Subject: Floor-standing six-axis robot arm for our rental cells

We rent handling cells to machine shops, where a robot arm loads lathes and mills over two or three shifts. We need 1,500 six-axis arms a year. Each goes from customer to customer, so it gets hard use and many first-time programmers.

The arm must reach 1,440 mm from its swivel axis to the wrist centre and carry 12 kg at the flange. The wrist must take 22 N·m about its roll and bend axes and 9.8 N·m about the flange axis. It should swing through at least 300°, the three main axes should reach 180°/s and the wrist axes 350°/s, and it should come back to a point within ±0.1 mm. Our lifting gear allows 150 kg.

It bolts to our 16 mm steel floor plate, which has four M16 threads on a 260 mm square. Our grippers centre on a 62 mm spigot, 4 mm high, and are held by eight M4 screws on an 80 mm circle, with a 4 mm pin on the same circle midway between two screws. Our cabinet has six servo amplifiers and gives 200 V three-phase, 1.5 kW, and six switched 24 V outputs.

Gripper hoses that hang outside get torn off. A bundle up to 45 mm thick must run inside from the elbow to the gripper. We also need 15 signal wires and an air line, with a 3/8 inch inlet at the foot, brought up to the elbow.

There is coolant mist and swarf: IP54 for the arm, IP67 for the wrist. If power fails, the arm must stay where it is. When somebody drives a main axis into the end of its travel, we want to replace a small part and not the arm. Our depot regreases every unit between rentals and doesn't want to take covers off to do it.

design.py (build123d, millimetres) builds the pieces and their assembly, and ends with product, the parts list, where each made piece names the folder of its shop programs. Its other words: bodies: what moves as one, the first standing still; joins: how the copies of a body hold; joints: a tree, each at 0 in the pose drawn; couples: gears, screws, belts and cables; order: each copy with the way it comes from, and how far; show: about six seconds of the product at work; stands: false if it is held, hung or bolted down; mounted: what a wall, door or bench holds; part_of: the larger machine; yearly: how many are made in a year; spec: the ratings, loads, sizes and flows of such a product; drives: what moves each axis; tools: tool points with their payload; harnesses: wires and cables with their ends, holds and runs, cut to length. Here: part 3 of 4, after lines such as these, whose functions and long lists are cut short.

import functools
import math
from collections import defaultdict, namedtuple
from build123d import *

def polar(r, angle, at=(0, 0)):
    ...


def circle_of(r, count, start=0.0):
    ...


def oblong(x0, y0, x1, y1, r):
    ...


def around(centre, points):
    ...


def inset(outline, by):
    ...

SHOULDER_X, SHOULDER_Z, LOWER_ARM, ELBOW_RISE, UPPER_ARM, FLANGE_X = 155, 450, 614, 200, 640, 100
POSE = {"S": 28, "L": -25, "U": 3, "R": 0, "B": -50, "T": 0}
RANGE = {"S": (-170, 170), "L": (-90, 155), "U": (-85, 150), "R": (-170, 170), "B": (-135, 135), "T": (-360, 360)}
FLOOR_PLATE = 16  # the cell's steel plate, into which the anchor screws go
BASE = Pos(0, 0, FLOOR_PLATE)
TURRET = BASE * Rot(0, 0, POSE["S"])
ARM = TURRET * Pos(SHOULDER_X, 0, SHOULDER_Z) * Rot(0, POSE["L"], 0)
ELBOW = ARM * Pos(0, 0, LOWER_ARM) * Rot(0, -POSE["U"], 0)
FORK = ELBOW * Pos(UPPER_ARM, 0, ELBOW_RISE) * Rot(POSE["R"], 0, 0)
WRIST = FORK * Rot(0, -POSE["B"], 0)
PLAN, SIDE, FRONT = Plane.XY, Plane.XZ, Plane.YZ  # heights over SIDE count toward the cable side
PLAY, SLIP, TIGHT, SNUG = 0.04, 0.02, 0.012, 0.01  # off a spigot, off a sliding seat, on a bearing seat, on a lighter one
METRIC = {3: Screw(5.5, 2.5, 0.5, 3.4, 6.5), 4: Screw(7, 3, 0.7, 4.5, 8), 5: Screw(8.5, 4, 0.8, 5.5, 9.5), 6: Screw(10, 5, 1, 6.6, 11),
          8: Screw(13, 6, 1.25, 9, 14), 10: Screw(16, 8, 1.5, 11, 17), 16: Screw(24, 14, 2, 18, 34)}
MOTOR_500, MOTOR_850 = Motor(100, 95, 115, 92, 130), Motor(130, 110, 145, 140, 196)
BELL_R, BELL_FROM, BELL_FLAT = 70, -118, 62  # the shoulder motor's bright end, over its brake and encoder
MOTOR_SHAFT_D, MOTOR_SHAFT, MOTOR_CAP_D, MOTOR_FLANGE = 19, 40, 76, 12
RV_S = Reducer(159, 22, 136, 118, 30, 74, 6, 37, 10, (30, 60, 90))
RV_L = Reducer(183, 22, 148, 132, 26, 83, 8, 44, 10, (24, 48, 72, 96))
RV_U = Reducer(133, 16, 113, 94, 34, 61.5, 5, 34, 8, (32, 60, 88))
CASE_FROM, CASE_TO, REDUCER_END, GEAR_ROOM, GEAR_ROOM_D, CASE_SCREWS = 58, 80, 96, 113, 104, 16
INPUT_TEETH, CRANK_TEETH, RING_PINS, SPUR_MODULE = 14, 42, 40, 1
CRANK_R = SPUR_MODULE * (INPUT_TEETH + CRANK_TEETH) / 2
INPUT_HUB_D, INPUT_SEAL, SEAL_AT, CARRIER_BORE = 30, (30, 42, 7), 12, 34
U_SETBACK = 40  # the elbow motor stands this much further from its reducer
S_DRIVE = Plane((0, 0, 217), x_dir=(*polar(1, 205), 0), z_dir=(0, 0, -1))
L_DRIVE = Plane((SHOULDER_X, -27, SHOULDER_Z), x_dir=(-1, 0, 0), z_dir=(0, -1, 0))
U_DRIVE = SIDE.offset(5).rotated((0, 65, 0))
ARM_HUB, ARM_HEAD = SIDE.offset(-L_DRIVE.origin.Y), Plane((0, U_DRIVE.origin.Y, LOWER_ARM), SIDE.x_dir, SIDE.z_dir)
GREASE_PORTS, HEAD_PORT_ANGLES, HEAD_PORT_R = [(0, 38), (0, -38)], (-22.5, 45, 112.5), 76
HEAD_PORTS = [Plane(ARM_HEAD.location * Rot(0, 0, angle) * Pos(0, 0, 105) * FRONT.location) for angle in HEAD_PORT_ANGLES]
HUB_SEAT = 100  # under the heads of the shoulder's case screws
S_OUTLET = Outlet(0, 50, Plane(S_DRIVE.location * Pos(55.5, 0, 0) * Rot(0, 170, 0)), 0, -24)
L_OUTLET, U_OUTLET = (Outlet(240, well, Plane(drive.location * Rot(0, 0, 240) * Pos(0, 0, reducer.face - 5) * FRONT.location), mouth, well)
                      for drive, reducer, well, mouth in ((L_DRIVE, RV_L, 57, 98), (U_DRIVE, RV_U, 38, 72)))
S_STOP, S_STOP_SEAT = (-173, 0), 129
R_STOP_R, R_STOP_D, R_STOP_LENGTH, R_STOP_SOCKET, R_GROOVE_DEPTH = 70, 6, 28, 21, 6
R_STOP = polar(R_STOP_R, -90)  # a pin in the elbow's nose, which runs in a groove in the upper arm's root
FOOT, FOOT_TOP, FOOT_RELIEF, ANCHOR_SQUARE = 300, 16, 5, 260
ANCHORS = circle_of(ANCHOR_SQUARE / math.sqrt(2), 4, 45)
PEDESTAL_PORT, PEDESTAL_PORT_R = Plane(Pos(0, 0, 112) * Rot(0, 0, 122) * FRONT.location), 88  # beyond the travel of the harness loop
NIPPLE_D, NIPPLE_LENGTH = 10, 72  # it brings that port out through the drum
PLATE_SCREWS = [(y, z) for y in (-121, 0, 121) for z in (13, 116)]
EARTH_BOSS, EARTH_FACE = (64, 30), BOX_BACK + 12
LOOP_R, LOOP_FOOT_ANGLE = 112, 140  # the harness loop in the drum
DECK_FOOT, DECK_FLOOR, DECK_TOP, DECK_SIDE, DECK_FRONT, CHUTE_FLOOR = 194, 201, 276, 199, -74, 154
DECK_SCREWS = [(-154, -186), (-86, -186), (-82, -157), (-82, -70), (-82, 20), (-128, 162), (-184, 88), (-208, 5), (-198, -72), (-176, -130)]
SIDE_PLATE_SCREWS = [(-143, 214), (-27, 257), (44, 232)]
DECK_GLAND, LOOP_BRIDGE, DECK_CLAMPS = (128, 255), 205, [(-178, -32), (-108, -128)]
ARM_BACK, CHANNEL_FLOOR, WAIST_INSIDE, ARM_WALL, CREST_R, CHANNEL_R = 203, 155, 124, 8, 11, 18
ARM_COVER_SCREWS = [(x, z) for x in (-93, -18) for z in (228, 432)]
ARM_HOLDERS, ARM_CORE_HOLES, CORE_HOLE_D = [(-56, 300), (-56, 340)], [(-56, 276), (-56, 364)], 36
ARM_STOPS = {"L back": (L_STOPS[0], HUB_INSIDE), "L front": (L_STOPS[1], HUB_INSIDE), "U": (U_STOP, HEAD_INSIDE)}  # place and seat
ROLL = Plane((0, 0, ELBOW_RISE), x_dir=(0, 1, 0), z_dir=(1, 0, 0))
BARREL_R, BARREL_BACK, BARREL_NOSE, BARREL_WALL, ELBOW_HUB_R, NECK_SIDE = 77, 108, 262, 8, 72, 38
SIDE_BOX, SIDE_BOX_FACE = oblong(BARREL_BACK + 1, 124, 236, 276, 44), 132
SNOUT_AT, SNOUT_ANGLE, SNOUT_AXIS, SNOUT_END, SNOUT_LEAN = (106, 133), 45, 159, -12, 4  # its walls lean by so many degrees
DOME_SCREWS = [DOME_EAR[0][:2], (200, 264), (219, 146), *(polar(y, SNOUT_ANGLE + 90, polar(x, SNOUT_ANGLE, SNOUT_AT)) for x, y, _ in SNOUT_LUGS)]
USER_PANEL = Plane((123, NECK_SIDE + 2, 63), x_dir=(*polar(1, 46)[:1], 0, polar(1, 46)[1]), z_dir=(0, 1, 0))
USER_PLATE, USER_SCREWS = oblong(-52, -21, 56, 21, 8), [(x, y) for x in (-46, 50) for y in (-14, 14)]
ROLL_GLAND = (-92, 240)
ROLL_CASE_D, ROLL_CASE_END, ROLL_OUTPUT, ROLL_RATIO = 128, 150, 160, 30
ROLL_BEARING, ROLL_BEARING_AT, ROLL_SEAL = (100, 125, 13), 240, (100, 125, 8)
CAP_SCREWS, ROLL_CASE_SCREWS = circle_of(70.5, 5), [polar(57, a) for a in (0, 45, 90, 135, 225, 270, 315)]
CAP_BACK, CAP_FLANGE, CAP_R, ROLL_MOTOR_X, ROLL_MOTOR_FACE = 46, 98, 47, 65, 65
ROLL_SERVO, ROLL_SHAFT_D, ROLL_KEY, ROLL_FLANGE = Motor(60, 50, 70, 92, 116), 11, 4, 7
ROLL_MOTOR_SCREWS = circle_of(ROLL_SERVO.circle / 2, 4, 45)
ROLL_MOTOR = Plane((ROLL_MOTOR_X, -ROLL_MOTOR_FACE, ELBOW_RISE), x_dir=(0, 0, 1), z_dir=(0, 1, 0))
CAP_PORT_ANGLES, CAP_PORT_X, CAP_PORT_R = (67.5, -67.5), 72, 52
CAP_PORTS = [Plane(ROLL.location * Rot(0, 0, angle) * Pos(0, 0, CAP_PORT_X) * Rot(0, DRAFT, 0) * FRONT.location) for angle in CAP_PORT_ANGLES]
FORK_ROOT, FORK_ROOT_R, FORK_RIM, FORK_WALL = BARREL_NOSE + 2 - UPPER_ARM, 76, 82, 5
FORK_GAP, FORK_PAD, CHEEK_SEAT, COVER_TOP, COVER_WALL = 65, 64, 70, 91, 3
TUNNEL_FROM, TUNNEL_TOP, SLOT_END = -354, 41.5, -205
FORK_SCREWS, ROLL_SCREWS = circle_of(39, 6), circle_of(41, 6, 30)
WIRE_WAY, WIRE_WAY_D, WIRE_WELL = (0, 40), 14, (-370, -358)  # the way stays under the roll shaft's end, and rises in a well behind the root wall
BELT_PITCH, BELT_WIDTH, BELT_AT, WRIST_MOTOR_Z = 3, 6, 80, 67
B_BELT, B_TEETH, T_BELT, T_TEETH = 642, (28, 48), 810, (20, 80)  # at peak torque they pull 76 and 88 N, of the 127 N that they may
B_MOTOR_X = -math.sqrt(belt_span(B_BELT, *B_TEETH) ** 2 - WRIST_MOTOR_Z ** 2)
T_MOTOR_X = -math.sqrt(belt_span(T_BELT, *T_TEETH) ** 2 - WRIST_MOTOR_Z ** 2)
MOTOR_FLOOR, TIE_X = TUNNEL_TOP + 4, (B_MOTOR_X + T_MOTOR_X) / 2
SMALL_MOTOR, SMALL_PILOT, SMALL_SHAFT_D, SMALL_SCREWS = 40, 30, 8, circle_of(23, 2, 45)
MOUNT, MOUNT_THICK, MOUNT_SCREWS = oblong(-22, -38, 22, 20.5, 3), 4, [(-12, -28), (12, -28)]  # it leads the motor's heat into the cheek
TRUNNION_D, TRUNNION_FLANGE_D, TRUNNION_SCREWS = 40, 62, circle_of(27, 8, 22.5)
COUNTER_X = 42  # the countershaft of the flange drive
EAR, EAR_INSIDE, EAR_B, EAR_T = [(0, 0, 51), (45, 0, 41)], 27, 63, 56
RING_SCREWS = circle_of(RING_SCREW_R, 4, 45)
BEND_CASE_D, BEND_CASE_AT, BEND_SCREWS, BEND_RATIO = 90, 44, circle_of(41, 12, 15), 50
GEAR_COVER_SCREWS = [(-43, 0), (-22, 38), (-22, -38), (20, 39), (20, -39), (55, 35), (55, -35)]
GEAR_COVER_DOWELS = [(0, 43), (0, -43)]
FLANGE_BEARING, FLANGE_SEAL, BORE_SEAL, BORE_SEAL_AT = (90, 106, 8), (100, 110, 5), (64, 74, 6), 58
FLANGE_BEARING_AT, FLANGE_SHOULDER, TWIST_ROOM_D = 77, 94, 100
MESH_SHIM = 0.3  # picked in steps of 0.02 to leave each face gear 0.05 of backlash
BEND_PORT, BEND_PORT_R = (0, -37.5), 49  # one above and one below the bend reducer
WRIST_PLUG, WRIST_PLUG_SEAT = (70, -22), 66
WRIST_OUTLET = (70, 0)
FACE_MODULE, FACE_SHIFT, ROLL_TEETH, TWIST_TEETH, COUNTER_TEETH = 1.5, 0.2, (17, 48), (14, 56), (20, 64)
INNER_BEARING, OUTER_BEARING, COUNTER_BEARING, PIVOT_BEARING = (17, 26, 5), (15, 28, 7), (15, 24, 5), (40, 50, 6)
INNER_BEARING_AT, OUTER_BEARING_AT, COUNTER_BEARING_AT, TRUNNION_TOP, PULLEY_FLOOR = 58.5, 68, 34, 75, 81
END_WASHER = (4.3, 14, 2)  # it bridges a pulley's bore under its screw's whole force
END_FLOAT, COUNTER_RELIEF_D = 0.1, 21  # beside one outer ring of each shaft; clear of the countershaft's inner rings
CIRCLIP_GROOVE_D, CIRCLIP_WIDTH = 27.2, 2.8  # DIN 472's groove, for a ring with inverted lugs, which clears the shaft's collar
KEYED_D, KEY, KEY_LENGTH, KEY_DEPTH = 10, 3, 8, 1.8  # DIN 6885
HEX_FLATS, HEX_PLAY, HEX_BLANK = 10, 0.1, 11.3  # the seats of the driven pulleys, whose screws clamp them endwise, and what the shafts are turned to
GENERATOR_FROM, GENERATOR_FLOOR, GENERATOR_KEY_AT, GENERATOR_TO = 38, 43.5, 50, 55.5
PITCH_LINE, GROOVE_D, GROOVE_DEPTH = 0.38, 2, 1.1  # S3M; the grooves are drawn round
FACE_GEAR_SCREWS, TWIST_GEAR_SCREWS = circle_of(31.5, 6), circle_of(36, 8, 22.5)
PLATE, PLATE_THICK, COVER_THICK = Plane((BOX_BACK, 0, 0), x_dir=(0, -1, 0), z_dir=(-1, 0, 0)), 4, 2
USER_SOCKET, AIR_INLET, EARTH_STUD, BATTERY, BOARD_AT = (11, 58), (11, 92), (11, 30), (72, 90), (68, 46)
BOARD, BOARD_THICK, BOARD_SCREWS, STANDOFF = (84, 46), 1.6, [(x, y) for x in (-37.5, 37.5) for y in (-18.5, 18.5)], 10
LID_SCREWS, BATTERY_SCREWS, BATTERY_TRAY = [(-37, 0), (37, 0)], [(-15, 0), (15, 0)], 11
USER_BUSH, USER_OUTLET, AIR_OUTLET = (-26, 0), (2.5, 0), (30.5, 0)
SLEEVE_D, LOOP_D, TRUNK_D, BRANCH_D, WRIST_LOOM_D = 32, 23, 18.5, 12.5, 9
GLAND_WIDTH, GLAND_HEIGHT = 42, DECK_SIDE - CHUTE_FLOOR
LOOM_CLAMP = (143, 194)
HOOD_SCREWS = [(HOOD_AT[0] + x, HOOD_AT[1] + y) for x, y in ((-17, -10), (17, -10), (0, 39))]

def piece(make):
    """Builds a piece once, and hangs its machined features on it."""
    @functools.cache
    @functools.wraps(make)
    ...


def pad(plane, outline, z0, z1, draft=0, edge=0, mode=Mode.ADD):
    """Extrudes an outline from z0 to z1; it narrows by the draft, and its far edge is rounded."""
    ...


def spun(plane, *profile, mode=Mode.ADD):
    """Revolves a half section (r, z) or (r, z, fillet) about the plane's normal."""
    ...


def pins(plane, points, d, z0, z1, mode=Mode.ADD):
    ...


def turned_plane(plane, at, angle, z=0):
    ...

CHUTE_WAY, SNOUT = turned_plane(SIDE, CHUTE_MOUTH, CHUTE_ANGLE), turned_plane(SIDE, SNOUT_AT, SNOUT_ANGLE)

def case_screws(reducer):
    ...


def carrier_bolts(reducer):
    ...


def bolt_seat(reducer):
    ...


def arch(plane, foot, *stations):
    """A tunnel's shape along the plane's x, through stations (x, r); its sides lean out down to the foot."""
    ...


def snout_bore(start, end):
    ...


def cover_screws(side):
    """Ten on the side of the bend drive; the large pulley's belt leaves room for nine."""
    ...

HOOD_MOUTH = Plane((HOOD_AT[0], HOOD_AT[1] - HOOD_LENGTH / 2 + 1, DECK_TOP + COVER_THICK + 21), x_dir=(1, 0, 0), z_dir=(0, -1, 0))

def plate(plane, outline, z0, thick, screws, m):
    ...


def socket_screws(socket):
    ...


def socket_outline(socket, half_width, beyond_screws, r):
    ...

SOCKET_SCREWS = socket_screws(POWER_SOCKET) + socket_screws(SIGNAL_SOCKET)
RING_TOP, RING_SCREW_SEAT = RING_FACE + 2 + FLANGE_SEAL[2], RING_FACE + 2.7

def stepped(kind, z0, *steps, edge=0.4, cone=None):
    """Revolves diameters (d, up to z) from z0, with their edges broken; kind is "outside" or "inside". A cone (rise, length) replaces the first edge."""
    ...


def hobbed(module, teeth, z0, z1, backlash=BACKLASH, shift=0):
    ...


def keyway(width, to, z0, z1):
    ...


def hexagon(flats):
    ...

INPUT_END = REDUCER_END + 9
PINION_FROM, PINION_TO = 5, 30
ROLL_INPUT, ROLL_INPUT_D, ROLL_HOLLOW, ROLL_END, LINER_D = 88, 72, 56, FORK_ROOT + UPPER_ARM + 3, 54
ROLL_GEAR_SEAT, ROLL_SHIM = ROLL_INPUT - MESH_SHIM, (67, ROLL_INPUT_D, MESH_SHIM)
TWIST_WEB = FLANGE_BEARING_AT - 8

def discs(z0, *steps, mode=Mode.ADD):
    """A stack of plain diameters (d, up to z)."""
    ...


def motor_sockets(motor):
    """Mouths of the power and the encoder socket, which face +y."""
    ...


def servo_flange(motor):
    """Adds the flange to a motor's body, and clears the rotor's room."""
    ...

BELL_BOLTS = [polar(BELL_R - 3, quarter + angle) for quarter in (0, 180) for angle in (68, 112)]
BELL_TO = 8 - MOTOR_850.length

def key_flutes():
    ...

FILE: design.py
@piece
def make_shoulder_servo():
    with BuildPart() as part:
        discs(BELL_TO, (MOTOR_CAP_D, BELL_FROM), (2 * BELL_R - 2, BELL_FROM + 10), (MOTOR_850.square - 4, -24), (MOTOR_850.square - 1, -1))
        key_flutes()
        for side in (1, -1):  # the box of the sockets, and that of the brake's terminals
            pad(FRONT, oblong(-22, BELL_TO + 10, 22, BELL_FROM + 14, 6), side * BELL_FLAT, side * (BELL_FLAT + 27 + 3 * side), edge=5)
        pins(PLAN, BELL_BOLTS, 6, BELL_FROM + 1, BELL_FROM - 30)  # tie bolts
        pins(PLAN, BELL_BOLTS, METRIC[6].head, BELL_FROM - 30, BELL_FROM - 38)
        servo_flange(MOTOR_850)
    return part.part


@piece
def make_shoulder_bell():
    with BuildPart() as part:
        r, end = MOTOR_CAP_D / 2, -MOTOR_850.length
        spun(PLAN, (0, end), (r + 12, end, 4), (r + 13, BELL_TO), (BELL_R - 1, BELL_TO, 9), (BELL_R, BELL_FROM - 30), (BELL_R + 3, BELL_FROM - 30, 1.5),
             (BELL_R + 3, BELL_FROM, 1.5), (r, BELL_FROM), (r, BELL_TO), (0, BELL_TO))
        pad(PLAN, oblong(-BELL_FLAT, -80, BELL_FLAT, 80, 0), end, 0, mode=Mode.INTERSECT)
        key_flutes()
        pins(PLAN, BELL_BOLTS, 6, BELL_FROM, BELL_FROM - 30, Mode.SUBTRACT)
        pins(PLAN, BELL_BOLTS, 13, BELL_FROM - 30, end, Mode.SUBTRACT)
    return part.part


@piece
def make_servo_cap(motor):
    with BuildPart() as part:
        pad(PLAN, [(0, 0, MOTOR_CAP_D / 2 + 1)], 8 - motor.length, -motor.length, edge=3)
    return part.part


@piece
def make_servo_rotor(motor):
    with BuildPart() as part:
        discs(11 - motor.length, (MOTOR_SHAFT_D, 9.1 - motor.body), (motor.square / 2, -15.1), (MOTOR_SHAFT_D - SLIP, MOTOR_SHAFT))
        pad(FRONT, [(0, 14, 2.98), (0, 32, 2.98)], 6, MOTOR_SHAFT_D / 2 + 2.5)
        pins(PLAN, [(0, 0)], 5, MOTOR_SHAFT - 17, MOTOR_SHAFT, Mode.SUBTRACT)
    return part.part


BEND_MOTOR_LENGTH, TWIST_MOTOR_LENGTH, ROLL_PLUGS_AT = 110, 106, -80
Plug = namedtuple("Plug", "at thread length")
ROLL_PLUGS = {"Motor plug": Plug((39, -12), 12, 40), "Encoder plug": Plug((37, 12), 8, 30)}  # IEC 61076-2, M12 and M8, with 11 between their nuts
ROLL_SOCKETS = [(*plug.at, ROLL_PLUGS_AT + plug.length) for plug in ROLL_PLUGS.values()]


@piece
def make_small_servo(length):
    with BuildPart() as part:
        half = SMALL_MOTOR / 2
        pad(PLAN, oblong(-half, -half, half, half, 3), 0, -7)
        with BuildSketch():
            RectangleRounded(SMALL_MOTOR, SMALL_MOTOR, 3)
            with Locations(*circle_of(27, 2, 45)):
                Circle(8.5, mode=Mode.SUBTRACT)
        extrude(amount=-length)
        discs(0, (SMALL_PILOT - PLAY, 2.5))
        pins(PLAN, SMALL_SCREWS, 4, -7, 0, Mode.SUBTRACT)
        discs(20 - length, (SMALL_SHAFT_D + 0.1, 55 - length), (21, -9), (10.1, 2.5), mode=Mode.SUBTRACT)
    return part.part


@piece
def make_roll_servo():
    with BuildPart() as part:
        half, body, length = ROLL_SERVO.square / 2, ROLL_SERVO.body, ROLL_SERVO.length
        frame = oblong(-half, -half, half, half, 5)
        pad(PLAN, frame, 0, -body, edge=2)
        pins(PLAN, circle_of(ROLL_SERVO.circle / 2 + 5, 4, 45), 19, -ROLL_FLANGE, -body, Mode.SUBTRACT)  # flutes for the screws
        pad(PLAN, oblong(4 - half, 4 - half, half - 4, half - 4, 14), -body, -length, 6, 3)  # encoder cover
        pad(PLAN, oblong(-12, -15, 12, 15, 2), -length, 0.5 - length, mode=Mode.SUBTRACT)  # recess of the rating plate
        discs(0, (ROLL_SERVO.pilot - PLAY, 3))
        for plug in ROLL_PLUGS.values():  # sockets
            pad(PLAN, [(20, plug.at[1], plug.thread / 2 + 2), (*plug.at, plug.thread / 2 + 2)], ROLL_PLUGS_AT, ROLL_PLUGS_AT - 12, edge=3)
            pins(PLAN, [plug.at], plug.thread, ROLL_PLUGS_AT, ROLL_PLUGS_AT - 8, Mode.SUBTRACT)
        pins(PLAN, ROLL_MOTOR_SCREWS, METRIC[4].clear, -ROLL_FLANGE, 0, Mode.SUBTRACT)
        discs(20 - length, (ROLL_SHAFT_D + 0.1, 60 - length), (31, -9), (14.1, 3), mode=Mode.SUBTRACT)
    return part.part


@piece
def make_roll_rotor():
    with BuildPart() as part:
        end = PINION_TO - 0.5
        discs(21 - ROLL_SERVO.length, (ROLL_SHAFT_D, 60.1 - ROLL_SERVO.length), (30, -9.1), (14, PINION_FROM), (ROLL_SHAFT_D - SLIP, end))
        pad(FRONT, [(0, z, (ROLL_KEY - PLAY) / 2) for z in (11, 25)], 3, ROLL_SHAFT_D / 2 + 1.5)
        pins(PLAN, [(0, 0)], 4, end - 10, end, Mode.SUBTRACT)
    return part.part


@piece
def make_motor_plug(plug):  # body and coupling ring are one solid
    with BuildPart() as part:
        discs(-7, (plug.thread, 0), (plug.thread + 3, 10), (plug.thread + 1, plug.length - 8), (plug.thread - 2, plug.length))
    return part.part


@piece
def make_small_rotor(length):
    with BuildPart() as part:
        end = 17
        discs(21 - length, (SMALL_SHAFT_D, 55.1 - length), (20, -9.1), (10, 3.5), (SMALL_SHAFT_D - SLIP, end))
        pad(FRONT, oblong(-4, 4, 4, end + 1, 0), SMALL_SHAFT_D / 2 - 0.5, SMALL_SHAFT_D, mode=Mode.SUBTRACT)
        pad(FRONT, [(0, 7, 1.48), (0, 14, 1.48)], -2.5, -SMALL_SHAFT_D / 2 - 1.2)
    return part.part


SET_SCREW_AT = 6.5
SET_SCREW_THREAD = {"male": False, "d": 3, "pitch": 0.5, "from": [8, 0, SET_SCREW_AT], "to": [SMALL_SHAFT_D / 2, 0, SET_SCREW_AT]}


def pulley_d(teeth):
    return round(teeth * BELT_PITCH / math.pi - 2 * PITCH_LINE, 2)


def flanged_pulley(teeth, hub_d, hub, belt):
    d, low, high = pulley_d(teeth), belt - 0.3, belt + BELT_WIDTH + 0.3
    discs(hub, (hub_d, low - 0.8), (d + 4, low), (d, high), (d + 4, high + 0.6))
    pins(PLAN, circle_of(d / 2 - GROOVE_DEPTH + GROOVE_D / 2, teeth), GROOVE_D, low, high, Mode.SUBTRACT)


@piece
def make_motor_pulley(teeth):
    with BuildPart() as part:
        flanged_pulley(teeth, 16, 3.5, BELT_AT - CHEEK_SEAT)
        pins(PLAN, [(0, 0)], SMALL_SHAFT_D, 0, 20, Mode.SUBTRACT)
        pad(PLAN, oblong(-SMALL_SHAFT_D / 2 - 1.4, -KEY / 2, 0, KEY / 2, 0), 0, 20, mode=Mode.SUBTRACT)
        pins(FRONT, [(0, SET_SCREW_AT)], 3, 0, 9, Mode.SUBTRACT)
    return part.part


@piece
def make_driven_pulley(teeth):
    with BuildPart() as part:
        flanged_pulley(teeth, 19, TRUNNION_TOP, BELT_AT)
        pad(PLAN, hexagon(HEX_FLATS), TRUNNION_TOP, PULLEY_FLOOR, mode=Mode.SUBTRACT)
        pins(PLAN, [(0, 0)], 16, PULLEY_FLOOR, COVER_TOP, Mode.SUBTRACT)
    return part.part


@piece
def make_belt(motor_x, teeth):  # its back alone, without the teeth
    with BuildPart() as part:
        run = [(motor_x, WRIST_MOTOR_Z, pulley_d(teeth[0]) / 2), (0, 0, pulley_d(teeth[1]) / 2)]
        pad(PLAN, inset(run, -1.2), 0, BELT_WIDTH)
        pad(PLAN, run, 0, BELT_WIDTH, mode=Mode.SUBTRACT)
    return part.part


O_RING, O_RING_AT = 2, CASE_TO + 8


@piece
def make_reducer_case(r):  # pins, lobed discs and main bearings are left out
    with BuildPart() as part:
        discs(r.face + 8, (r.spigot, CASE_TO - r.thick), (r.flange, CASE_TO), (r.spigot - PLAY, O_RING_AT - 1.4), (r.spigot - 3, O_RING_AT + 1.4), (r.spigot - PLAY, REDUCER_END))
        discs(r.face + 8, (r.carrier + 0.1, CASE_FROM), (76, CASE_TO), (r.carrier + 0.1, REDUCER_END), mode=Mode.SUBTRACT)
        pins(PLAN, case_screws(r), r.case_m if r is RV_L else METRIC[r.case_m].clear, CASE_FROM, CASE_TO, Mode.SUBTRACT)
    return part.part


@piece
def make_reducer_carrier(r):
    with BuildPart() as part:
        discs(r.face, (r.carrier - PLAY, CASE_FROM - 0.05), (72, CASE_TO + 0.05), (r.carrier, REDUCER_END))
        pins(PLAN, [(0, 0)], CARRIER_BORE, r.face, REDUCER_END, Mode.SUBTRACT)
        pins(PLAN, circle_of(CRANK_R, 3), 14.1, r.face, REDUCER_END, Mode.SUBTRACT)
        pins(PLAN, circle_of(CRANK_R, 3), 19, CASE_FROM, CASE_TO, Mode.SUBTRACT)
        pins(PLAN, carrier_bolts(r), r.bolt_m, r.face, r.face + 20, Mode.SUBTRACT)
    return part.part


@piece
def make_crank():
    with BuildPart() as part:
        discs(38, (14, CASE_FROM + 0.05), (18, CASE_TO - 0.05), (14, REDUCER_END + 2), (SPUR_MODULE * (CRANK_TEETH + 2), REDUCER_END + 9), (12, REDUCER_END + 12))
        hobbed(SPUR_MODULE, CRANK_TEETH, REDUCER_END + 2, REDUCER_END + 9)
    return part.part


@piece
def make_roll_case():
    with BuildPart() as part:
        discs(BARREL_BACK - 3, (88 - PLAY, BARREL_BACK), (ROLL_CASE_D - PLAY, BARREL_BACK + 20), (ROLL_CASE_D - 4, ROLL_CASE_END))
        discs(BARREL_BACK - 3, (ROLL_INPUT_D + 0.1, 114), (92, 138), (112.1, 146), (104.1, ROLL_CASE_END), mode=Mode.SUBTRACT)
        pins(PLAN, ROLL_CASE_SCREWS, 5, BARREL_BACK, BARREL_BACK + 13, Mode.SUBTRACT)
    return part.part


@piece
def make_roll_output():
    with BuildPart() as part:
        discs(115, (91, 138.05), (112, 145.95), (104, ROLL_OUTPUT))
        discs(115, (88, 141), (ROLL_HOLLOW, ROLL_OUTPUT - 4), (70, ROLL_OUTPUT), mode=Mode.SUBTRACT)
        pins(PLAN, ROLL_SCREWS, 5, ROLL_OUTPUT - 11, ROLL_OUTPUT, Mode.SUBTRACT)
    return part.part


@piece
def make_roll_generator():
    with BuildPart() as part:
        stepped("outside", ROLL_INPUT, (ROLL_INPUT_D - PLAY, 114.1), (87.8, 128), (66, 140.9))
        pins(PLAN, [(0, 0)], ROLL_HOLLOW, ROLL_INPUT, 141, Mode.SUBTRACT)
        pins(PLAN, FACE_GEAR_SCREWS, 3, ROLL_INPUT, ROLL_INPUT + 8, Mode.SUBTRACT)
    return part.part


BEND_CASE_TOP = 56


@piece
def make_bend_case():
    with BuildPart() as part:
        discs(35, (70, BEND_CASE_AT), (BEND_CASE_D - PLAY, BEND_CASE_TOP))
        discs(35, (54, 48), (72.1, 54), (66.1, BEND_CASE_TOP), mode=Mode.SUBTRACT)
        pins(PLAN, BEND_SCREWS, METRIC[3].clear, BEND_CASE_AT, BEND_CASE_TOP, Mode.SUBTRACT)
    return part.part


@piece
def make_bend_hub():
    with BuildPart() as part:
        discs(38, (53, 48.05), (72, 53.95), (66, FORK_PAD))
        discs(38, (51, 49), (TRUNNION_D, FORK_PAD), mode=Mode.SUBTRACT)
        pins(PLAN, TRUNNION_SCREWS, 3, FORK_PAD - 11, FORK_PAD, Mode.SUBTRACT)
    return part.part


@piece
def make_bend_generator():
    with BuildPart() as part:
        discs(GENERATOR_FROM, (50.8, 48), (19, GENERATOR_TO))
        discs(GENERATOR_FROM, (4, GENERATOR_FLOOR), (KEYED_D, GENERATOR_TO), mode=Mode.SUBTRACT)
        keyway(KEY, KEYED_D / 2 + 1.4, GENERATOR_FLOOR, GENERATOR_TO)
    return part.part


# ---------------------------------------------------------------- standard parts
@piece
def make_ring(bore, outside, width, edge=0):
    with BuildPart() as part:
        Cylinder(outside / 2, width, align=(Align.CENTER, Align.CENTER, Align.MIN))
        if bore:
            Hole(bore / 2)
        if edge:
            chamfer(part.edges().filter_by(GeomType.CIRCLE), edge)
    return part.part


@piece
def make_race(size, outer):
    bore, outside, width = size
    split, seat, edge, gap = bore / 2 + 0.16 * (outside - bore), size[outer] / 2, -0.3 if outer else 0.3, 0.03 * outer
    near, far = 0.35 * width - gap, 0.65 * width + gap
    with BuildPart() as part:
        spun(PLAN, (seat + edge, width), (seat, width - 0.3), (seat, 0.3), (seat + edge, 0),
             *((split + gap + ridge, z) for ridge, z in ((0, 0), (0, near), (0.35, near), (0.35, far), (0, far), (0, width))))
    return part.part


@piece
def make_circlip():  # at its full width all round, without the plier holes
    with BuildPart() as part:
        with BuildSketch():
            Circle(CIRCLIP_GROOVE_D / 2 - 0.05)
            Circle(CIRCLIP_GROOVE_D / 2 - CIRCLIP_WIDTH, mode=Mode.SUBTRACT)
            Rectangle(20, 7, align=(Align.MIN, Align.CENTER), mode=Mode.SUBTRACT)
        extrude(amount=1.2)
    return part.part


@piece
def make_seal(bore, outside, width):
    """ISO 6194: the rubber case is larger than its seat, and the lip smaller than its shaft."""
    with BuildPart() as part:
        r, big = bore / 2 - 0.2, outside / 2 + 0.12
        spun(PLAN, (r + 1, 0), (big, 0), (big, width), (big - 1.2, width), (big - 1.2, 1.2), (r + 2, 1.2), (r + 1.5, width - 0.5), (r, width - 0.5), (r, width - 2))
    return part.part


@piece
def make_o_ring(spigot):
    with BuildPart() as part:
        Torus((spigot - 3 + O_RING) / 2, O_RING / 2)
    return part.part


@piece
def make_screw(m, length, button=False):
    with BuildPart() as part:
        head, high, key = (1.9 * m, 0.55 * m, 0.6 * m) if button else (METRIC[m].head, m, METRIC[m].key)
        crown = [(head / 2, 0.1 * m), (0.4 * m, high)] if button else [(head / 2, 0.9 * m), (0.45 * head, m)]
        spun(PLAN, (0, -length), (m / 2 - 0.4, -length), (m / 2, 0.4 - length), (m / 2, 0), (head / 2, 0), *crown, (0, high))
        with BuildSketch(PLAN.offset(high)):
            RegularPolygon(key / 2, 6, major_radius=False)
        extrude(amount=-0.55 * high, mode=Mode.SUBTRACT)
    return part.part


@piece
def make_set_screw(m, length):
    with BuildPart() as part:
        discs(-length, (m, 0))
        pad(PLAN, hexagon(m / 2), 0, -length / 2, mode=Mode.SUBTRACT)
    return part.part


@piece
def make_key():
    with BuildPart() as part:
        pad(FRONT, [(0, way * (KEY_LENGTH - KEY) / 2, KEY / 2 - 0.01) for way in (-1, 1)], KEYED_D / 2 - KEY_DEPTH, KEYED_D / 2 - KEY_DEPTH + KEY)
    return part.part


def holder_height(bore):
    return bore / 2 + 5.5


@piece
def make_holder(bore):
    """A hinged clamp along x, shut; its screw lies under what it holds."""
    with BuildPart() as part:
        r, z = max(bore / 2 + 3, 8), holder_height(bore)
        pad(FRONT, [(-r, 0, 0), (r, 0, 0), (0, z, r)], -9, 9)
        pins(FRONT, [(0, z)], bore, -9, 9, Mode.SUBTRACT)
        discs(0, (METRIC[5].clear, 2), (10, z + r), mode=Mode.SUBTRACT)
    return part.part


@piece
def make_gland():
    """A slit rubber block along x that grips the sleeve; its lips straddle a rib, and a cover shuts it in."""
    with BuildPart() as part:
        for half, x0, x1 in ((GLAND_WIDTH / 2, -3.9, 3.9), (GLAND_WIDTH / 2 + 2, -9, -3.9), (GLAND_WIDTH / 2 + 2, 3.9, 9)):
            pad(FRONT, oblong(-half, 0, half, GLAND_HEIGHT, 0), x0, x1)
        pins(FRONT, [(0, holder_height(SLEEVE_D))], SLEEVE_D - 0.2, -9, 9, Mode.SUBTRACT)
    return part.part


@piece
def make_snout_gland():
    """A slit rubber block that fills the snout round the sleeve; its groove takes the snout's bead."""
    with BuildPart() as part:
        arch(PLAN, SIDE_BOX_FACE, *((x, r + 0.1) for x, r in snout_bore(-8, 8)))
        pins(FRONT, [(0, SNOUT_AXIS)], SLEEVE_D - 0.2, -8, 8, Mode.SUBTRACT)
    return part.part


@piece
def make_nipple():
    with BuildPart() as part:
        discs(-8, (6, 0), (NIPPLE_D, NIPPLE_LENGTH - 10))
        pad(PLAN, hexagon(13), NIPPLE_LENGTH - 10, NIPPLE_LENGTH)
        discs(-8, (3, NIPPLE_LENGTH - 9), (6, NIPPLE_LENGTH), mode=Mode.SUBTRACT)
    return part.part


@piece
def make_tie_mount():
    with BuildPart() as part:
        pad(PLAN, oblong(-6.5, -6.5, 6.5, 6.5, 1), 0, 1.2)
        pad(PLAN, oblong(-4, -2.5, 4, 2.5, 0.5), 1.2, 3.8)
        pad(PLAN, oblong(-2, -3, 2, 3, 0), 1.2, 2.8, mode=Mode.SUBTRACT)
    return part.part


@piece
def make_bush(bore, hole, head):
    with BuildPart() as part:
        spun(PLAN, (bore / 2, -7), (hole / 2 - 0.5, -7), (hole / 2 + 0.1, -5), (hole / 2 + 0.1, 0), (head / 2, 0), (head / 2, 4, 2), (bore / 2, 4, 2))
    return part.part


@piece
def make_blanking_plug():
    with BuildPart() as part:
        r = CORE_HOLE_D / 2 + 0.1
        spun(PLAN, (0, -1.2), (r + 2, -1.2, 1), (r + 2, 0), (r, 0), (r, 5), (r - 0.6, 6), (r - 3, 6), (r - 3, 1), (0, 1))
    return part.part


@piece
def make_panel_socket(socket):
    with BuildPart() as part:
        plate(PLAN, socket_outline(socket, 21.5, 5, 4), 0, 4, socket_screws(socket), 4)
        pad(PLAN, socket_outline(socket, 21, -5.5, 5), 4, 28)
        x, y = socket.at
        pins(FRONT, [(y, 20)], 7, x - 25, x + 25)  # pegs for the locking lever of the cable's hood
        pad(PLAN, socket_outline(socket, 17, -9.5, 3), 0, -10)
        pad(PLAN, socket_outline(socket, 17, -9.5, 3), 14, 28, mode=Mode.SUBTRACT)
        pins(PLAN, around(socket.at, [(4.6 * (i - 2.5), 7 * (k - (socket.rows - 1) / 2)) for i in range(6) for k in range(socket.rows)]), 1.6, 14, 24)
    return part.part


@piece
def make_bulkhead(d, head, out, bore):
    """A round socket or air union; a lock nut holds it from behind the plate."""
    with BuildPart() as part:
        discs(-14, (d, 0), (head - 3, out))
        with BuildSketch():
            RegularPolygon(head / 2, 6, major_radius=False, rotation=30)
        extrude(amount=5)
        discs(6, (bore, out), mode=Mode.SUBTRACT)
        if d == 16:
            discs(-14, (6, 6), mode=Mode.SUBTRACT)
    return part.part


@piece
def make_lock_nut(d, across, high=4):
    with BuildPart() as part:
        with BuildSketch():
            RegularPolygon(across / 2, 6, major_radius=False)
            Circle(d / 2, mode=Mode.SUBTRACT)
        extrude(amount=high)
    return part.part


@piece
def make_battery():
    with BuildPart() as part:
        pad(PLAN, oblong(-30, -16, 30, 16, 2.5), 0, -BATTERY_TRAY)
        pins(FRONT, [(-8, -BATTERY_TRAY - 4), (8, -BATTERY_TRAY - 4)], 14.5, -25, 25)
        pins(PLAN, BATTERY_SCREWS, 3, 0, -7, Mode.SUBTRACT)
    return part.part


# ---------------------------------------------------------------- places, bodies and order of assembly
PLACES, BODIES, STANDARD = defaultdict(list), defaultdict(list), {}
ORDER, JOINS, JOINTS, COUPLES = [], [], [], []
FAR_SIDE = Plane((0, 0, 0), x_dir=(1, 0, 0), z_dir=(0, 1, 0))


class Station:
    """A plane on a body, along whose normal pieces are fitted."""

    def __init__(self, body, frame, plane=PLAN):
        self.body, self.place = body, frame * plane.location

    def point(self, x=0, y=0, z=0):
        return [round(v, 4) for v in (self.place * Pos(x, y, z)).position]

    def way(self, x=0, y=0, z=0):
        return [round(v, 7) for v in (self.place * Pos(x, y, z)).position - self.place.position]

    def copy(self, name, z=0, points=((0, 0),), flip=False, turn=0, body=None):
        names = []
        for x, y in points:
            PLACES[name].append(self.place * Pos(x, y, z) * Rot(0, 0, turn) * Rot(180 * flip, 0, 0))
            names.append(f"{name}-{len(PLACES[name])}")
        BODIES[body or self.body] += names
        return names

    def put(self, steps, names, side=1, travel=40, join=None):
        steps.append({"put": names, "from": self.way(z=side), "travel": travel})
        if join:
            JOINS.extend([name, *join] for name in names)
        return names

    def screw(self, steps, m, length, points, z, side=1, body=None, button=False, travel=15):
        name = f"{'Button screw' if button else 'Screw'} M{m}x{length}"
        STANDARD[name] = {"bought": f"{'ISO7380' if button else 'ISO4762'} M{m}x{length}", "finish": "blackened steel"}
        return self.put(steps, self.copy(name, z, points, side < 0, body=body), side, length + travel)

    def bearing(self, steps, name, z, side, housing, inner_body, shaft=None, travel=30):
        (outer,), (inner,) = self.copy(name + " outer", z), self.copy(name + " inner", z, body=inner_body)
        JOINS.extend([[outer, housing, "press"]] * bool(housing) + [[inner, shaft, "press"]] * bool(shaft))
        self.put(steps, [outer, inner], side, travel)

    def hinge(self, name, moves, side=1):
        JOINTS.append({"name": name, "type": "hinge", "on": self.body, "moves": moves, "at": self.point(), "axis": self.way(z=side)})
        if name in RANGE:
            JOINTS[-1]["range"] = [end - POSE[name] for end in RANGE[name]]

    def holder(self, name, length=10):
        (copy,) = self.put(ORDER, self.copy(name), travel=60)
        self.screw(ORDER, 5, length, [(0, 0)], 2, button=True, travel=45)
        return copy


def group(steps, name, first):
    """Begins a sub-assembly that is built aside."""
    steps.append({"group": name, "steps": [{"put": first}]})
    return steps[-1]["steps"]


def grease_plugs(steps, body, frame, ports, mouth):
    for port in ports:
        Station(body, frame, port).screw(steps, 6, 8, [(0, 0)], mouth)


def outlet_plug(body, frame, outlet):
    port = Station(body, frame, outlet.port)
    port.put(ORDER, port.copy("Outlet plug", outlet.mouth - 1), travel=15)


def stop(steps, axis, station, casting, at, seat, side):
    pin = station.copy("Stop pin", seat, [at], side < 0)
    station.put(group(steps, axis + " stop", pin), station.copy("Stop buffer", seat, [at], side < 0), -side, 60)
    station.put(steps, [f"@{axis} stop"], side)
    JOINS.append([*pin, casting, "press"])


def couple(follows, drive, ratio, between, **more):
    COUPLES.append({"follows": follows, "drive": drive, "ratio": ratio, "between": between, **more})


def reducer_unit(axis, carrier, case, side, sense):
    """A cycloidal reducer. side: the joint's axis along the drive; sense: 1 if the joint moves the case."""
    names = case.copy(axis + " reducer case") + carrier.copy(axis + " reducer carrier")
    for k, angle in enumerate((0, 120, 240), 1):
        crank, name = Station(carrier.body, carrier.place * Pos(*polar(CRANK_R, angle), 0)), f"{axis} crank {k}"
        names += crank.copy(axis + " reducer crank", turn=angle * (1 + INPUT_TEETH / CRANK_TEETH) + 180 / CRANK_TEETH, body=name)
        crank.hinge(name, name, side)
        couple(name, axis, sense * RING_PINS, [names[-1], names[sense < 0]], unit=True)
    steps = group(ORDER, axis + " reducer", names)
    case.put(steps, case.copy(axis + " O-ring", O_RING_AT))
    return [f"@{axis} reducer"]


def main_motor(axis, drive, side, housing, watts, motor, gear="Input gear", setback=0):
    drive.put(ORDER, drive.copy("Input seal", SEAL_AT), -1, 30 + setback, (housing, "press"))
    flange, rotor = Station(drive.body, drive.place * Pos(0, 0, -setback)), axis + " rotor"
    names = flange.copy(f"Servo {watts} W") + flange.copy(f"Servo {watts} W rotor", body=rotor)
    steps = group(ORDER, axis + " motor", names + flange.copy(f"Servo {watts} W encoder"))
    pinion = flange.put(steps, flange.copy(gear, body=rotor))
    flange.put(steps, flange.copy("Sealing washer", INPUT_END + setback, body=rotor))
    flange.screw(steps, 5, 80 + setback, [(0, 0)], INPUT_END + 1 + setback, body=rotor)
    flange.put(ORDER, [f"@{axis} motor"], -1, 130 + setback)
    flange.screw(ORDER, 8, 25, circle_of(motor.circle / 2, 4, 45), -MOTOR_FLANGE, -1)
    flange.hinge(rotor, rotor, side)
    couple(rotor, axis + " crank 1", -CRANK_TEETH / INPUT_TEETH, pinion + [axis + " reducer crank-1"])
    MOTORS[axis] = flange, names, motor_sockets(motor)


def small_motor(axis, flange, watts, sockets, turn=0):
    rotor = axis + " rotor"
    names = flange.copy(f"Servo {watts} W") + flange.copy(f"Servo {watts} W rotor", turn=turn, body=rotor)
    flange.hinge(rotor, rotor)
    MOTORS[axis] = flange, names, sockets
    return group(ORDER, axis + " motor", names)


def bulkheads(steps, panel, socket, union):
    for name, point in (("User socket", socket), ("Air union", union)):
        panel.put(steps, panel.copy(name, PLATE_THICK, [point]))
        panel.put(steps, panel.copy(name + " nut", -4, [point]), -1)


# Each drive is filled with grease at its lowest inlet while its outlet's plug is out.
# Screws that turn or shake get threadlocker, and grease plugs and open tapped holes thread sealant.
# Carrier faces, motor flanges, trunnions, the seal ring, plates and covers are bedded on liquid gasket. None of this is a piece
MOTORS = {}
base, turret = Station("base", BASE), Station("turret", TURRET)
swivel_case, swivel = Station("base", BASE, S_DRIVE), Station("turret", TURRET, S_DRIVE)
shoulder, arm_hub = Station("turret", TURRET, L_DRIVE), Station("lower arm", ARM, ARM_HUB)
arm_head, elbow = Station("lower arm", ARM, ARM_HEAD), Station("elbow", ELBOW, U_DRIVE)
barrel, roll = Station("elbow", ELBOW, ROLL), Station("upper arm", FORK * Pos(-UPPER_ARM, 0, 0), FRONT)
bend_cheek, twist_cheek = Station("upper arm", FORK, SIDE), Station("upper arm", FORK, FAR_SIDE)
bend_ear, twist_ear, ring = Station("wrist", WRIST, SIDE), Station("wrist", WRIST, FAR_SIDE), Station("wrist", WRIST, FRONT)
counter, tool = Station("wrist", WRIST * Pos(COUNTER_X, 0, 0), FAR_SIDE), Station("flange", WRIST, FRONT)
base.hinge("S", "turret")
shoulder.hinge("L", "lower arm", -1)
arm_head.hinge("U", "elbow")
barrel.hinge("R", "upper arm")
bend_cheek.hinge("B", "wrist")
ring.hinge("T", "flange")

# Swivel
ORDER.append({"put": base.copy("Base")})
inlet = Station("base", BASE, PEDESTAL_PORT)
inlet.put(ORDER, inlet.copy("Grease nipple", PEDESTAL_PORT_R), travel=80)
grease_plugs(ORDER, "base", BASE, [PEDESTAL_PORT], PEDESTAL_PORT_R + NIPPLE_LENGTH)
base.put(ORDER, base.copy("Anchor washer", FOOT_TOP, ANCHORS))
anchors = base.screw(ORDER, 16, FOOT_TOP + 3 + FLOOR_PLATE, ANCHORS, FOOT_TOP + 3)
stop(ORDER, "S", base, "Base-1", S_STOP, S_STOP_SEAT, 1)
loop_foot = Station("base", BASE, turned_plane(PLAN, polar(LOOP_R, LOOP_FOOT_ANGLE), LOOP_FOOT_ANGLE - 90, 21))
loop_foot.holder("Loop clamp")
swivel.put(ORDER, reducer_unit("S", swivel, swivel_case, -1, -1), -1, 80)
swivel_case.screw(ORDER, RV_S.case_m, 35, case_screws(RV_S), CASE_FROM, -1)
turret.put(ORDER, turret.copy("Turret"), travel=80)
swivel.screw(ORDER, RV_S.bolt_m, 30, carrier_bolts(RV_S), bolt_seat(RV_S), -1)
for outlet in (S_OUTLET, L_OUTLET):
    outlet_plug("turret", TURRET, outlet)
main_motor("S", swivel, -1, "Turret-1", 500, MOTOR_500)
loop_head = Station("turret", TURRET, turned_plane(PLAN, (-LOOP_R, 0), -90, LOOP_BRIDGE))
loop_head.holder("Loop clamp")
branch, trunk = (Station("turret", TURRET, turned_plane(PLAN, point, angle, DECK_FLOOR - 1)) for point, angle in zip(DECK_CLAMPS, (93, -72)))
branch.holder("Branch clamp", 8)
trunk.holder("Trunk clamp", 8)

# Shoulder
shoulder.put(ORDER, reducer_unit("L", shoulder, arm_hub, -1, 1), travel=60)
shoulder.screw(ORDER, RV_L.bolt_m, 25, carrier_bolts(RV_L), bolt_seat(RV_L), -1)
waist, bench = Station("lower arm", ARM, SIDE), group(ORDER, "lower arm", Station("lower arm", ARM).copy("Lower arm"))
for axis, (at, seat) in ARM_STOPS.items():
    stop(bench, axis, waist, "Lower arm-1", at, seat, -1)
arm_hub.put(ORDER, ["@lower arm"], travel=70)
arm_hub.screw(ORDER, RV_L.case_m, 40, case_screws(RV_L), HUB_SEAT)
arm_hub.screw(ORDER, 6, 8, GREASE_PORTS, GEAR_ROOM + 6)
main_motor("L", shoulder, -1, "Turret-1", 850, MOTOR_850)
arm_holders = [Station("lower arm", ARM, turned_plane(SIDE, point, 90, CHANNEL_FLOOR)) for point in ARM_HOLDERS]
for station in arm_holders:  # they grip in the middle of the arm, so that shoulder and elbow each have a long free length
    station.holder("Conduit holder")
waist.put(ORDER, waist.copy("Blanking plug", WAIST_INSIDE, ARM_CORE_HOLES), -1, 15, ("Lower arm-1", "press"))

# Elbow
elbow.put(ORDER, reducer_unit("U", elbow, arm_head, 1, -1), -1, 70)
arm_head.screw(ORDER, RV_U.case_m, 30, case_screws(RV_U), CASE_TO - RV_U.thick, -1)
grease_plugs(ORDER, "lower arm", ARM, HEAD_PORTS, HEAD_PORT_R + 0.15)
elbow.put(ORDER, Station("elbow", ELBOW).copy("Elbow housing"), -1, 60)
elbow.screw(ORDER, RV_U.bolt_m, 35, carrier_bolts(RV_U), bolt_seat(RV_U), -1, travel=60)
outlet_plug("elbow", ELBOW, U_OUTLET)
main_motor("U", elbow, 1, "Elbow housing-1", 500, MOTOR_500, "Long input gear", U_SETBACK)
loom_clamp = Station("elbow", ELBOW, turned_plane(SIDE, LOOM_CLAMP, 70, 76.5))
loom_clamp.holder("Loom clamp")

# Roll
bench = group(ORDER, "roll drive", barrel.copy("Roll reducer case") + roll.copy("Roll reducer output") + barrel.copy("Roll wave generator", body="R input"))
barrel.put(bench, barrel.copy("Roll shim", ROLL_GEAR_SEAT, body="R input"), -1)
barrel.put(bench, barrel.copy("Roll gear", body="R input"), -1)
barrel.screw(bench, 3, 10, FACE_GEAR_SCREWS, ROLL_INPUT - 4, -1, "R input")
roll.put(bench, roll.copy("Roll shaft"))
roll.screw(bench, 5, 16, ROLL_SCREWS, ROLL_OUTPUT + 8, travel=105)
roll.put(bench, roll.copy("Loom bush", ROLL_BEARING_AT - 1, [WIRE_WAY], flip=True), -1, 15, ("Roll shaft-1", "press"))
barrel.put(bench, Station("elbow", ELBOW).copy("Gear cap"), -1)

barrel.screw(bench, 5, 20, ROLL_CASE_SCREWS, CAP_FLANGE, -1)
roll.put(bench, roll.copy("Liner"), travel=240, join=("Roll shaft-1", "press"))
barrel.put(bench, barrel.copy("Liner seal", CAP_BACK), -1, join=("Gear cap-1", "press"))
grease_plugs(bench, "elbow", ELBOW, CAP_PORTS, CAP_PORT_R)
barrel.put(ORDER, ["@roll drive"], -1, 180)
barrel.screw(ORDER, 5, 20, CAP_SCREWS, CAP_FLANGE, -1)
barrel.bearing(ORDER, "Bearing 6820", ROLL_BEARING_AT, 1, "Elbow housing-1", "upper arm", "Roll shaft-1")
barrel.put(ORDER, barrel.copy("Roll seal", BARREL_NOSE - 0.5, flip=True), join=("Elbow housing-1", "press"))
barrel.put(ORDER, barrel.copy("Roll stop pin", BARREL_NOSE - R_STOP_SOCKET, [R_STOP]), join=("Elbow housing-1", "press"))
roll_motor = Station("elbow", ELBOW, ROLL_MOTOR)
bench = small_motor("R", roll_motor, 200, ROLL_SOCKETS, 90)
roll_motor.put(bench, roll_motor.copy("Roll pinion", turn=90, body="R rotor"))
roll_motor.put(bench, roll_motor.copy("Pulley washer", PINION_TO, body="R rotor"))
roll_motor.screw(bench, 4, 10, [(0, 0)], PINION_TO + END_WASHER[2], body="R rotor")
roll_motor.put(ORDER, ["@R motor"], -1)
roll_motor.screw(ORDER, 4, 16, ROLL_MOTOR_SCREWS, -ROLL_FLANGE, -1, travel=ROLL_SERVO.length)
for name, plug in ROLL_PLUGS.items():
    ORDER.append({"put": roll_motor.copy(name, ROLL_PLUGS_AT, [plug.at]), "path": [roll_motor.way(z=10), roll_motor.way(70)]})
barrel.hinge("R input", "R input")
couple("R input", "R", -ROLL_RATIO, ["Roll wave generator-1", "Roll reducer output-1"], unit=True)
couple("R rotor", "R input", ROLL_TEETH[1] / ROLL_TEETH[0], ["Roll pinion-1", "Roll gear-1"])
fork = Station("upper arm", FORK)
roll.put(ORDER, fork.copy("Upper arm"))
roll.screw(ORDER, 6, 30, FORK_SCREWS, UPPER_ARM + TUNNEL_FROM)
ORDER.append({"put": fork.copy("Tie mount", MOTOR_FLOOR, [(TIE_X, 0)], turn=90), "path": [fork.way(z=10), fork.way(y=-110)]})
JOINS.append(["Tie mount-1", "Upper arm-1", "glue"])

# Wrist
bench = group(ORDER, "flange", ring.copy("Seal ring"))
ring.put(bench, ring.copy("Flange seal", RING_TOP, flip=True), join=("Seal ring-1", "press"))
tool.put(bench, tool.copy("Tool flange"), travel=50)
ring.bearing(bench, "Crossed-roller ring", FLANGE_BEARING_AT, -1, "Wrist body-1", "flange", "Tool flange-1", 40)
tool.put(bench, tool.copy("Mesh shim", FLANGE_BEARING_AT - MESH_SHIM), -1)
tool.put(bench, tool.copy("Twist gear"), -1)
tool.screw(bench, 3, 16, TWIST_GEAR_SCREWS, TWIST_WEB, -1)
bench = group(ORDER, "countershaft", counter.copy("Countershaft", body="T counter"))
counter.put(bench, counter.copy("Counter wheel", body="T counter"), join=("Countershaft-1", "press"))
for z, side in ((COUNTER_BEARING_AT, -1), (EAR_T - END_FLOAT, 1)):
    counter.bearing(bench, "Bearing 6802", z, side, None, "T counter", "Countershaft-1")
bench = group(ORDER, "gear cover", twist_ear.copy("Gear cover"))
twist_ear.bearing(bench, "Bearing 6708", EAR_B - PIVOT_BEARING[2], 1, "Gear cover-1", "upper arm")
twist_ear.screw(bench, 4, 5, [WRIST_OUTLET], EAR_B - 2, button=True)
bench = group(ORDER, "wrist", Station("wrist", WRIST).copy("Wrist body"))
ring.put(bench, ring.copy("Bore seal", BORE_SEAL_AT), join=("Wrist body-1", "press"))
counter.put(bench, ["@countershaft"])
twist_ear.put(bench, twist_ear.copy("Dowel", EAR_T - 5, GEAR_COVER_DOWELS), join=("Wrist body-1", "press"))
twist_ear.put(bench, ["@gear cover"])
twist_ear.screw(bench, 3, 10, GEAR_COVER_SCREWS, EAR_T + 3.5)
ring.put(bench, ["@flange"], travel=50)
ring.screw(bench, 5, 12, RING_SCREWS, RING_SCREW_SEAT)  # crosswise to 2 N m, with threadlocker: more would dish the seal ring
bend_ear.put(bench, bend_ear.copy("Bend reducer case") + bend_cheek.copy("Bend reducer hub") + bend_cheek.copy("Bend wave generator", body="B input"))
bend_ear.screw(bench, 3, 20, BEND_SCREWS, BEND_CASE_TOP)
Station("wrist", WRIST).screw(bench, 6, 8, [WRIST_PLUG], WRIST_PLUG_SEAT)
for side in (1, -1):
    Station("wrist", WRIST).screw(bench, 5, 8, [BEND_PORT], side * BEND_PORT_R, side, button=True)
roll.put(ORDER, ["@wrist"], travel=130)

# The two belt drives in the cheeks of the fork
bend_cheek.hinge("B input", "B input")
counter.hinge("T counter", "T counter")
twist_ear.hinge("T input", "T input")
couple("B input", "B", BEND_RATIO + 1, ["Bend wave generator-1", "Bend reducer case-1"], unit=True)
couple("T counter", "T", -TWIST_TEETH[1] / TWIST_TEETH[0], ["Countershaft-1", "Twist gear-1"])
# The T rotor turns with B as well, and the controller cancels that; a couple has only one drive
couple("T input", "T counter", -COUNTER_TEETH[1] / COUNTER_TEETH[0], ["Twist shaft-1", "Counter wheel-1"])
for axis, word, cheek_side, side, motor_x, teeth, turn, reach in (("B", "Bend", bend_cheek, 1, B_MOTOR_X, B_TEETH, 0, 20),
                                                                  ("T", "Twist", twist_cheek, -1, T_MOTOR_X, T_TEETH, 180 / COUNTER_TEETH[0] - POSE["B"], 10)):
    driven, rotor = axis + " input", axis + " rotor"
    housing, shaft = cheek_side.copy("Trunnion"), cheek_side.copy(word + " shaft", turn=turn, body=driven)
    bench = group(ORDER, axis + " trunnion", housing)
    cheek_side.bearing(bench, "Bearing 6803", INNER_BEARING_AT, -1, None, driven, shaft[0])
    cheek_side.put(bench, cheek_side.copy("Circlip", INNER_BEARING_AT - 1.25), -1, join=(housing[0], "snap"))
    cheek_side.put(bench, shaft, -1)
    cheek_side.bearing(bench, "Bearing 6902", OUTER_BEARING_AT, 1, None, driven, shaft[0])
    if axis == "B":
        bench.append({"put": cheek_side.copy("Key", GENERATOR_KEY_AT, body=driven), "from": cheek_side.way(1), "travel": 15})
    cheek_side.put(ORDER, [f"@{axis} trunnion"], travel=50)
    cheek_side.screw(ORDER, 3, reach, TRUNNION_SCREWS, TRUNNION_TOP)
    wheel = cheek_side.put(ORDER, cheek_side.copy(word + " pulley", turn=turn, body=driven))
    cheek_side.put(ORDER, cheek_side.copy("Pulley washer", PULLEY_FLOOR, body=driven))
    cheek_side.screw(ORDER, 4, 45 if axis == "B" else 10, [(0, 0)], PULLEY_FLOOR + END_WASHER[2], body=driven)  # to 3 N m, with threadlocker
    mount = Station("upper arm", cheek_side.place * Pos(motor_x, side * WRIST_MOTOR_Z, CHEEK_SEAT) * Rot(0, 0, 90 - 90 * side))
    watts, length = (150, BEND_MOTOR_LENGTH) if axis == "B" else (100, TWIST_MOTOR_LENGTH)
    bench = small_motor(axis, mount, watts, [(0, y, -length) for y in (-7, 4)], 90)
    mount.put(bench, mount.copy("Motor mount"))
    mount.screw(bench, 4, 10, SMALL_SCREWS, MOUNT_THICK)
    pulley = mount.put(bench, mount.copy(word + " motor pulley", turn=90, body=rotor))
    grub = Station(rotor, mount.place * Pos(0, 0, SET_SCREW_AT), FAR_SIDE)
    grub.put(bench, grub.copy("Set screw", SMALL_SHAFT_D / 2 - 0.5 + 4), travel=20)
    mount.put(ORDER, [f"@{axis} motor"], travel=130)
    mount.put(ORDER, mount.copy("Mount washer", MOUNT_THICK, MOUNT_SCREWS))
    mount.screw(ORDER, 4, 12, MOUNT_SCREWS, MOUNT_THICK + 0.8)
    belt = bend_cheek.copy(word + " belt", BELT_AT if side > 0 else -BELT_AT - BELT_WIDTH)
    ORDER.append({"put": belt, "in_place": "wound"})  # the endless belt is laid over both pulleys, and the mount slid until it is taut
    COUPLES.append({"follows": rotor, "drive": driven, "between": pulley + wheel, "belt": belt[0]})

# Bushes, glands, plates and covers
chute, deck_wall = Station("turret", TURRET, CHUTE_WAY.offset(CHUTE_FLOOR)), Station("turret", TURRET, FRONT)
snout, box_wall = Station("elbow", ELBOW, SNOUT), Station("elbow", ELBOW, FRONT)
chute.put(ORDER, chute.copy("Conduit gland"), travel=60, join=("Turret-1", "press"))
deck_wall.put(ORDER, deck_wall.copy("Deck bush", DECK_FRONT - 2, [DECK_GLAND]), travel=15, join=("Turret-1", "press"))
box_wall.put(ORDER, box_wall.copy("Small cable bush", BARREL_BACK + 9, [ROLL_GLAND], flip=True), -1, 15, ("Elbow housing-1", "press"))
Station("base", BASE, FRONT).screw(ORDER, 5, 10, [EARTH_BOSS], EARTH_FACE, -1)
panel, user_panel = Station("base", BASE, PLATE), Station("elbow", ELBOW, USER_PANEL)
bench = group(ORDER, "connector plate", panel.copy("Connector plate"))
panel.put(bench, panel.copy("Standoff", PLATE_THICK, around(BOARD_AT, BOARD_SCREWS), flip=True), join=("Connector plate-1", "press"))
panel.put(bench, panel.copy("Encoder board", PLATE_THICK - STANDOFF, [BOARD_AT], flip=True), -1)
panel.screw(bench, 3, 8, around(BOARD_AT, BOARD_SCREWS), PLATE_THICK - STANDOFF - BOARD_THICK, -1)
for name in ("Main socket", "Signal socket"):
    panel.put(bench, panel.copy(name, PLATE_THICK))
panel.screw(bench, 4, 8, SOCKET_SCREWS, PLATE_THICK + 4)
bulkheads(bench, panel, USER_SOCKET, AIR_INLET)
panel.screw(bench, 5, 12, [EARTH_STUD], 0, -1)
panel.put(bench, panel.copy("Earth nut", PLATE_THICK, [EARTH_STUD]))
panel.put(ORDER, ["@connector plate"])
panel.screw(ORDER, 5, 10, PLATE_SCREWS, PLATE_THICK)
bench = group(ORDER, "battery lid", panel.copy("Battery lid", PLATE_THICK, [BATTERY]))
panel.put(bench, panel.copy("Battery", PLATE_THICK, [BATTERY]), -1)
panel.screw(bench, 3, 8, around(BATTERY, BATTERY_SCREWS), PLATE_THICK + COVER_THICK)
panel.put(ORDER, ["@battery lid"])
panel.screw(ORDER, 4, 6, around(BATTERY, LID_SCREWS), PLATE_THICK + COVER_THICK)
bench = group(ORDER, "user plate", user_panel.copy("User plate"))
bulkheads(bench, user_panel, USER_OUTLET, AIR_OUTLET)
user_panel.put(ORDER, ["@user plate"])
user_panel.screw(ORDER, 4, 10, USER_SCREWS, PLATE_THICK)
user_panel.put(ORDER, user_panel.copy("Cable bush", PLATE_THICK, [USER_BUSH]), travel=15, join=("User plate-1", "press"))
hood_mouth = Station("turret", TURRET, HOOD_MOUTH)
bench = group(ORDER, "deck cover", turret.copy("Deck cover", DECK_TOP))
turret.put(bench, turret.copy("Cable hood"))
turret.screw(bench, 4, 10, HOOD_SCREWS, DECK_TOP, -1)
turret.put(ORDER, ["@deck cover"])
turret.screw(ORDER, 5, 10, DECK_SCREWS, DECK_TOP + COVER_THICK)
hood_mouth.put(ORDER, hood_mouth.copy("Hood bush"), travel=15, join=("Cable hood-1", "press"))
for cover, name, z, points in ((Station("turret", TURRET, SIDE), "Side plate", DECK_SIDE, SIDE_PLATE_SCREWS),
                               (Station("lower arm", ARM, SIDE), "Arm cover", ARM_BACK, ARM_COVER_SCREWS)):
    cover.put(ORDER, cover.copy(name, z))
    cover.screw(ORDER, 5, 10, points, z + COVER_THICK)
dome = Station("elbow", ELBOW, SIDE)
bench = group(ORDER, "elbow cover", Station("elbow", ELBOW).copy("Elbow cover"))
snout.put(bench, snout.copy("Snout gland"), -1, 60, ("Elbow cover-1", "press"))  # its slit opens over the sleeve as the cover goes on
dome.put(ORDER, ["@elbow cover"], travel=60)
dome.screw(ORDER, 4, 12, DOME_SCREWS, SIDE_BOX_FACE + 4)
for word, side in (("Bend", 1), ("Twist", -1)):
    bend_cheek.put(ORDER, fork.copy(word + " side cover"), side)
    bend_cheek.screw(ORDER, 4, 12, cover_screws(side), side * (FORK_RIM + 5), side)

# ---------------------------------------------------------------- wiring
# All rails come from the cabinet, whose two-channel stop circuit cuts the motor and brake rails, so that the brakes close.
#   200 V three-phase from six servo amplifiers: power socket, main harness, each motor's power plug (S and U 3.8 A, L 6.9 A, R and B 1.6 A, T 0.9 A)
#   24 V from six brake outputs: power socket, main harness, the same plugs (S, L and U 0.4 A, the others 0.25 A)
#   5 V, 0.75 A, and six data pairs: signal socket, signal lead, encoder board (1.25 A fuse), one screened cable to each encoder
#   3.6 V backup: the cells behind the battery lid, encoder board, the same screened cables
#   FG: each screen's drain wire, encoder board, its standoffs and the signal socket
#   Protective earth: power socket to the base casting, to the connector plate and to each motor
#   17 user wires with earth, and the air hose: connector plate to the user plate on the elbow
ENCODER_HEADERS = {axis: f"J{k}" for k, axis in enumerate(POSE, 2)}
SIGNAL_NETS = ["VIN", "GND", "VIN", "GND", *(f"{axis}_{line}" for axis in POSE for line in ("DP", "DN")), "FG", "FG"]
MOTOR_WIRES = {"S": (18, 3.8), "L": (16, 6.9), "U": (18, 3.8), "R": (24, 1.6), "B": (24, 1.6), "T": (24, 0.9)}  # AWG, amps
USER_WIRES = 18


def encoder_nets(axis):
    return ["+5V", "GND", "VBAT", "GND", f"{axis}_DP", f"{axis}_DN", "FG"]


def contacts(station, copy, centre, z, count, columns, pitch):
    """The back of a panel socket, its contacts in rows."""
    rows = -(-count // columns)
    grid = [(pitch[0] * (k % columns - (columns - 1) / 2), pitch[1] * (k // columns - (rows - 1) / 2)) for k in range(count)]
    return {"on": copy, "by": "solder", "at": station.point(*centre, z), "out": station.way(z=-1),
            "pins": {str(k): station.point(*p, z) for k, p in enumerate(around(centre, grid), 1)}}


def held(station, copy, bore, x=0):
    return {"by": copy, "at": station.point(x, z=holder_height(bore)), "along": station.way(1)}


def gripped(station, grommet, at, z, side=1):
    return {"by": grommet, "at": station.point(*at, z), "along": station.way(z=side)}


def breakout(station, at, along):
    return {"at": station.point(*at), "along": station.way(*along)}


def led(station, *points):
    return [station.point(*p) for p in points]


def tied(*via):
    return {"via": list(via), "cover": "ties"}


def sleeved(*via):
    return {"via": list(via), "cover": "sleeve"}


lower, housing = Station("lower arm", ARM), Station("elbow", ELBOW)
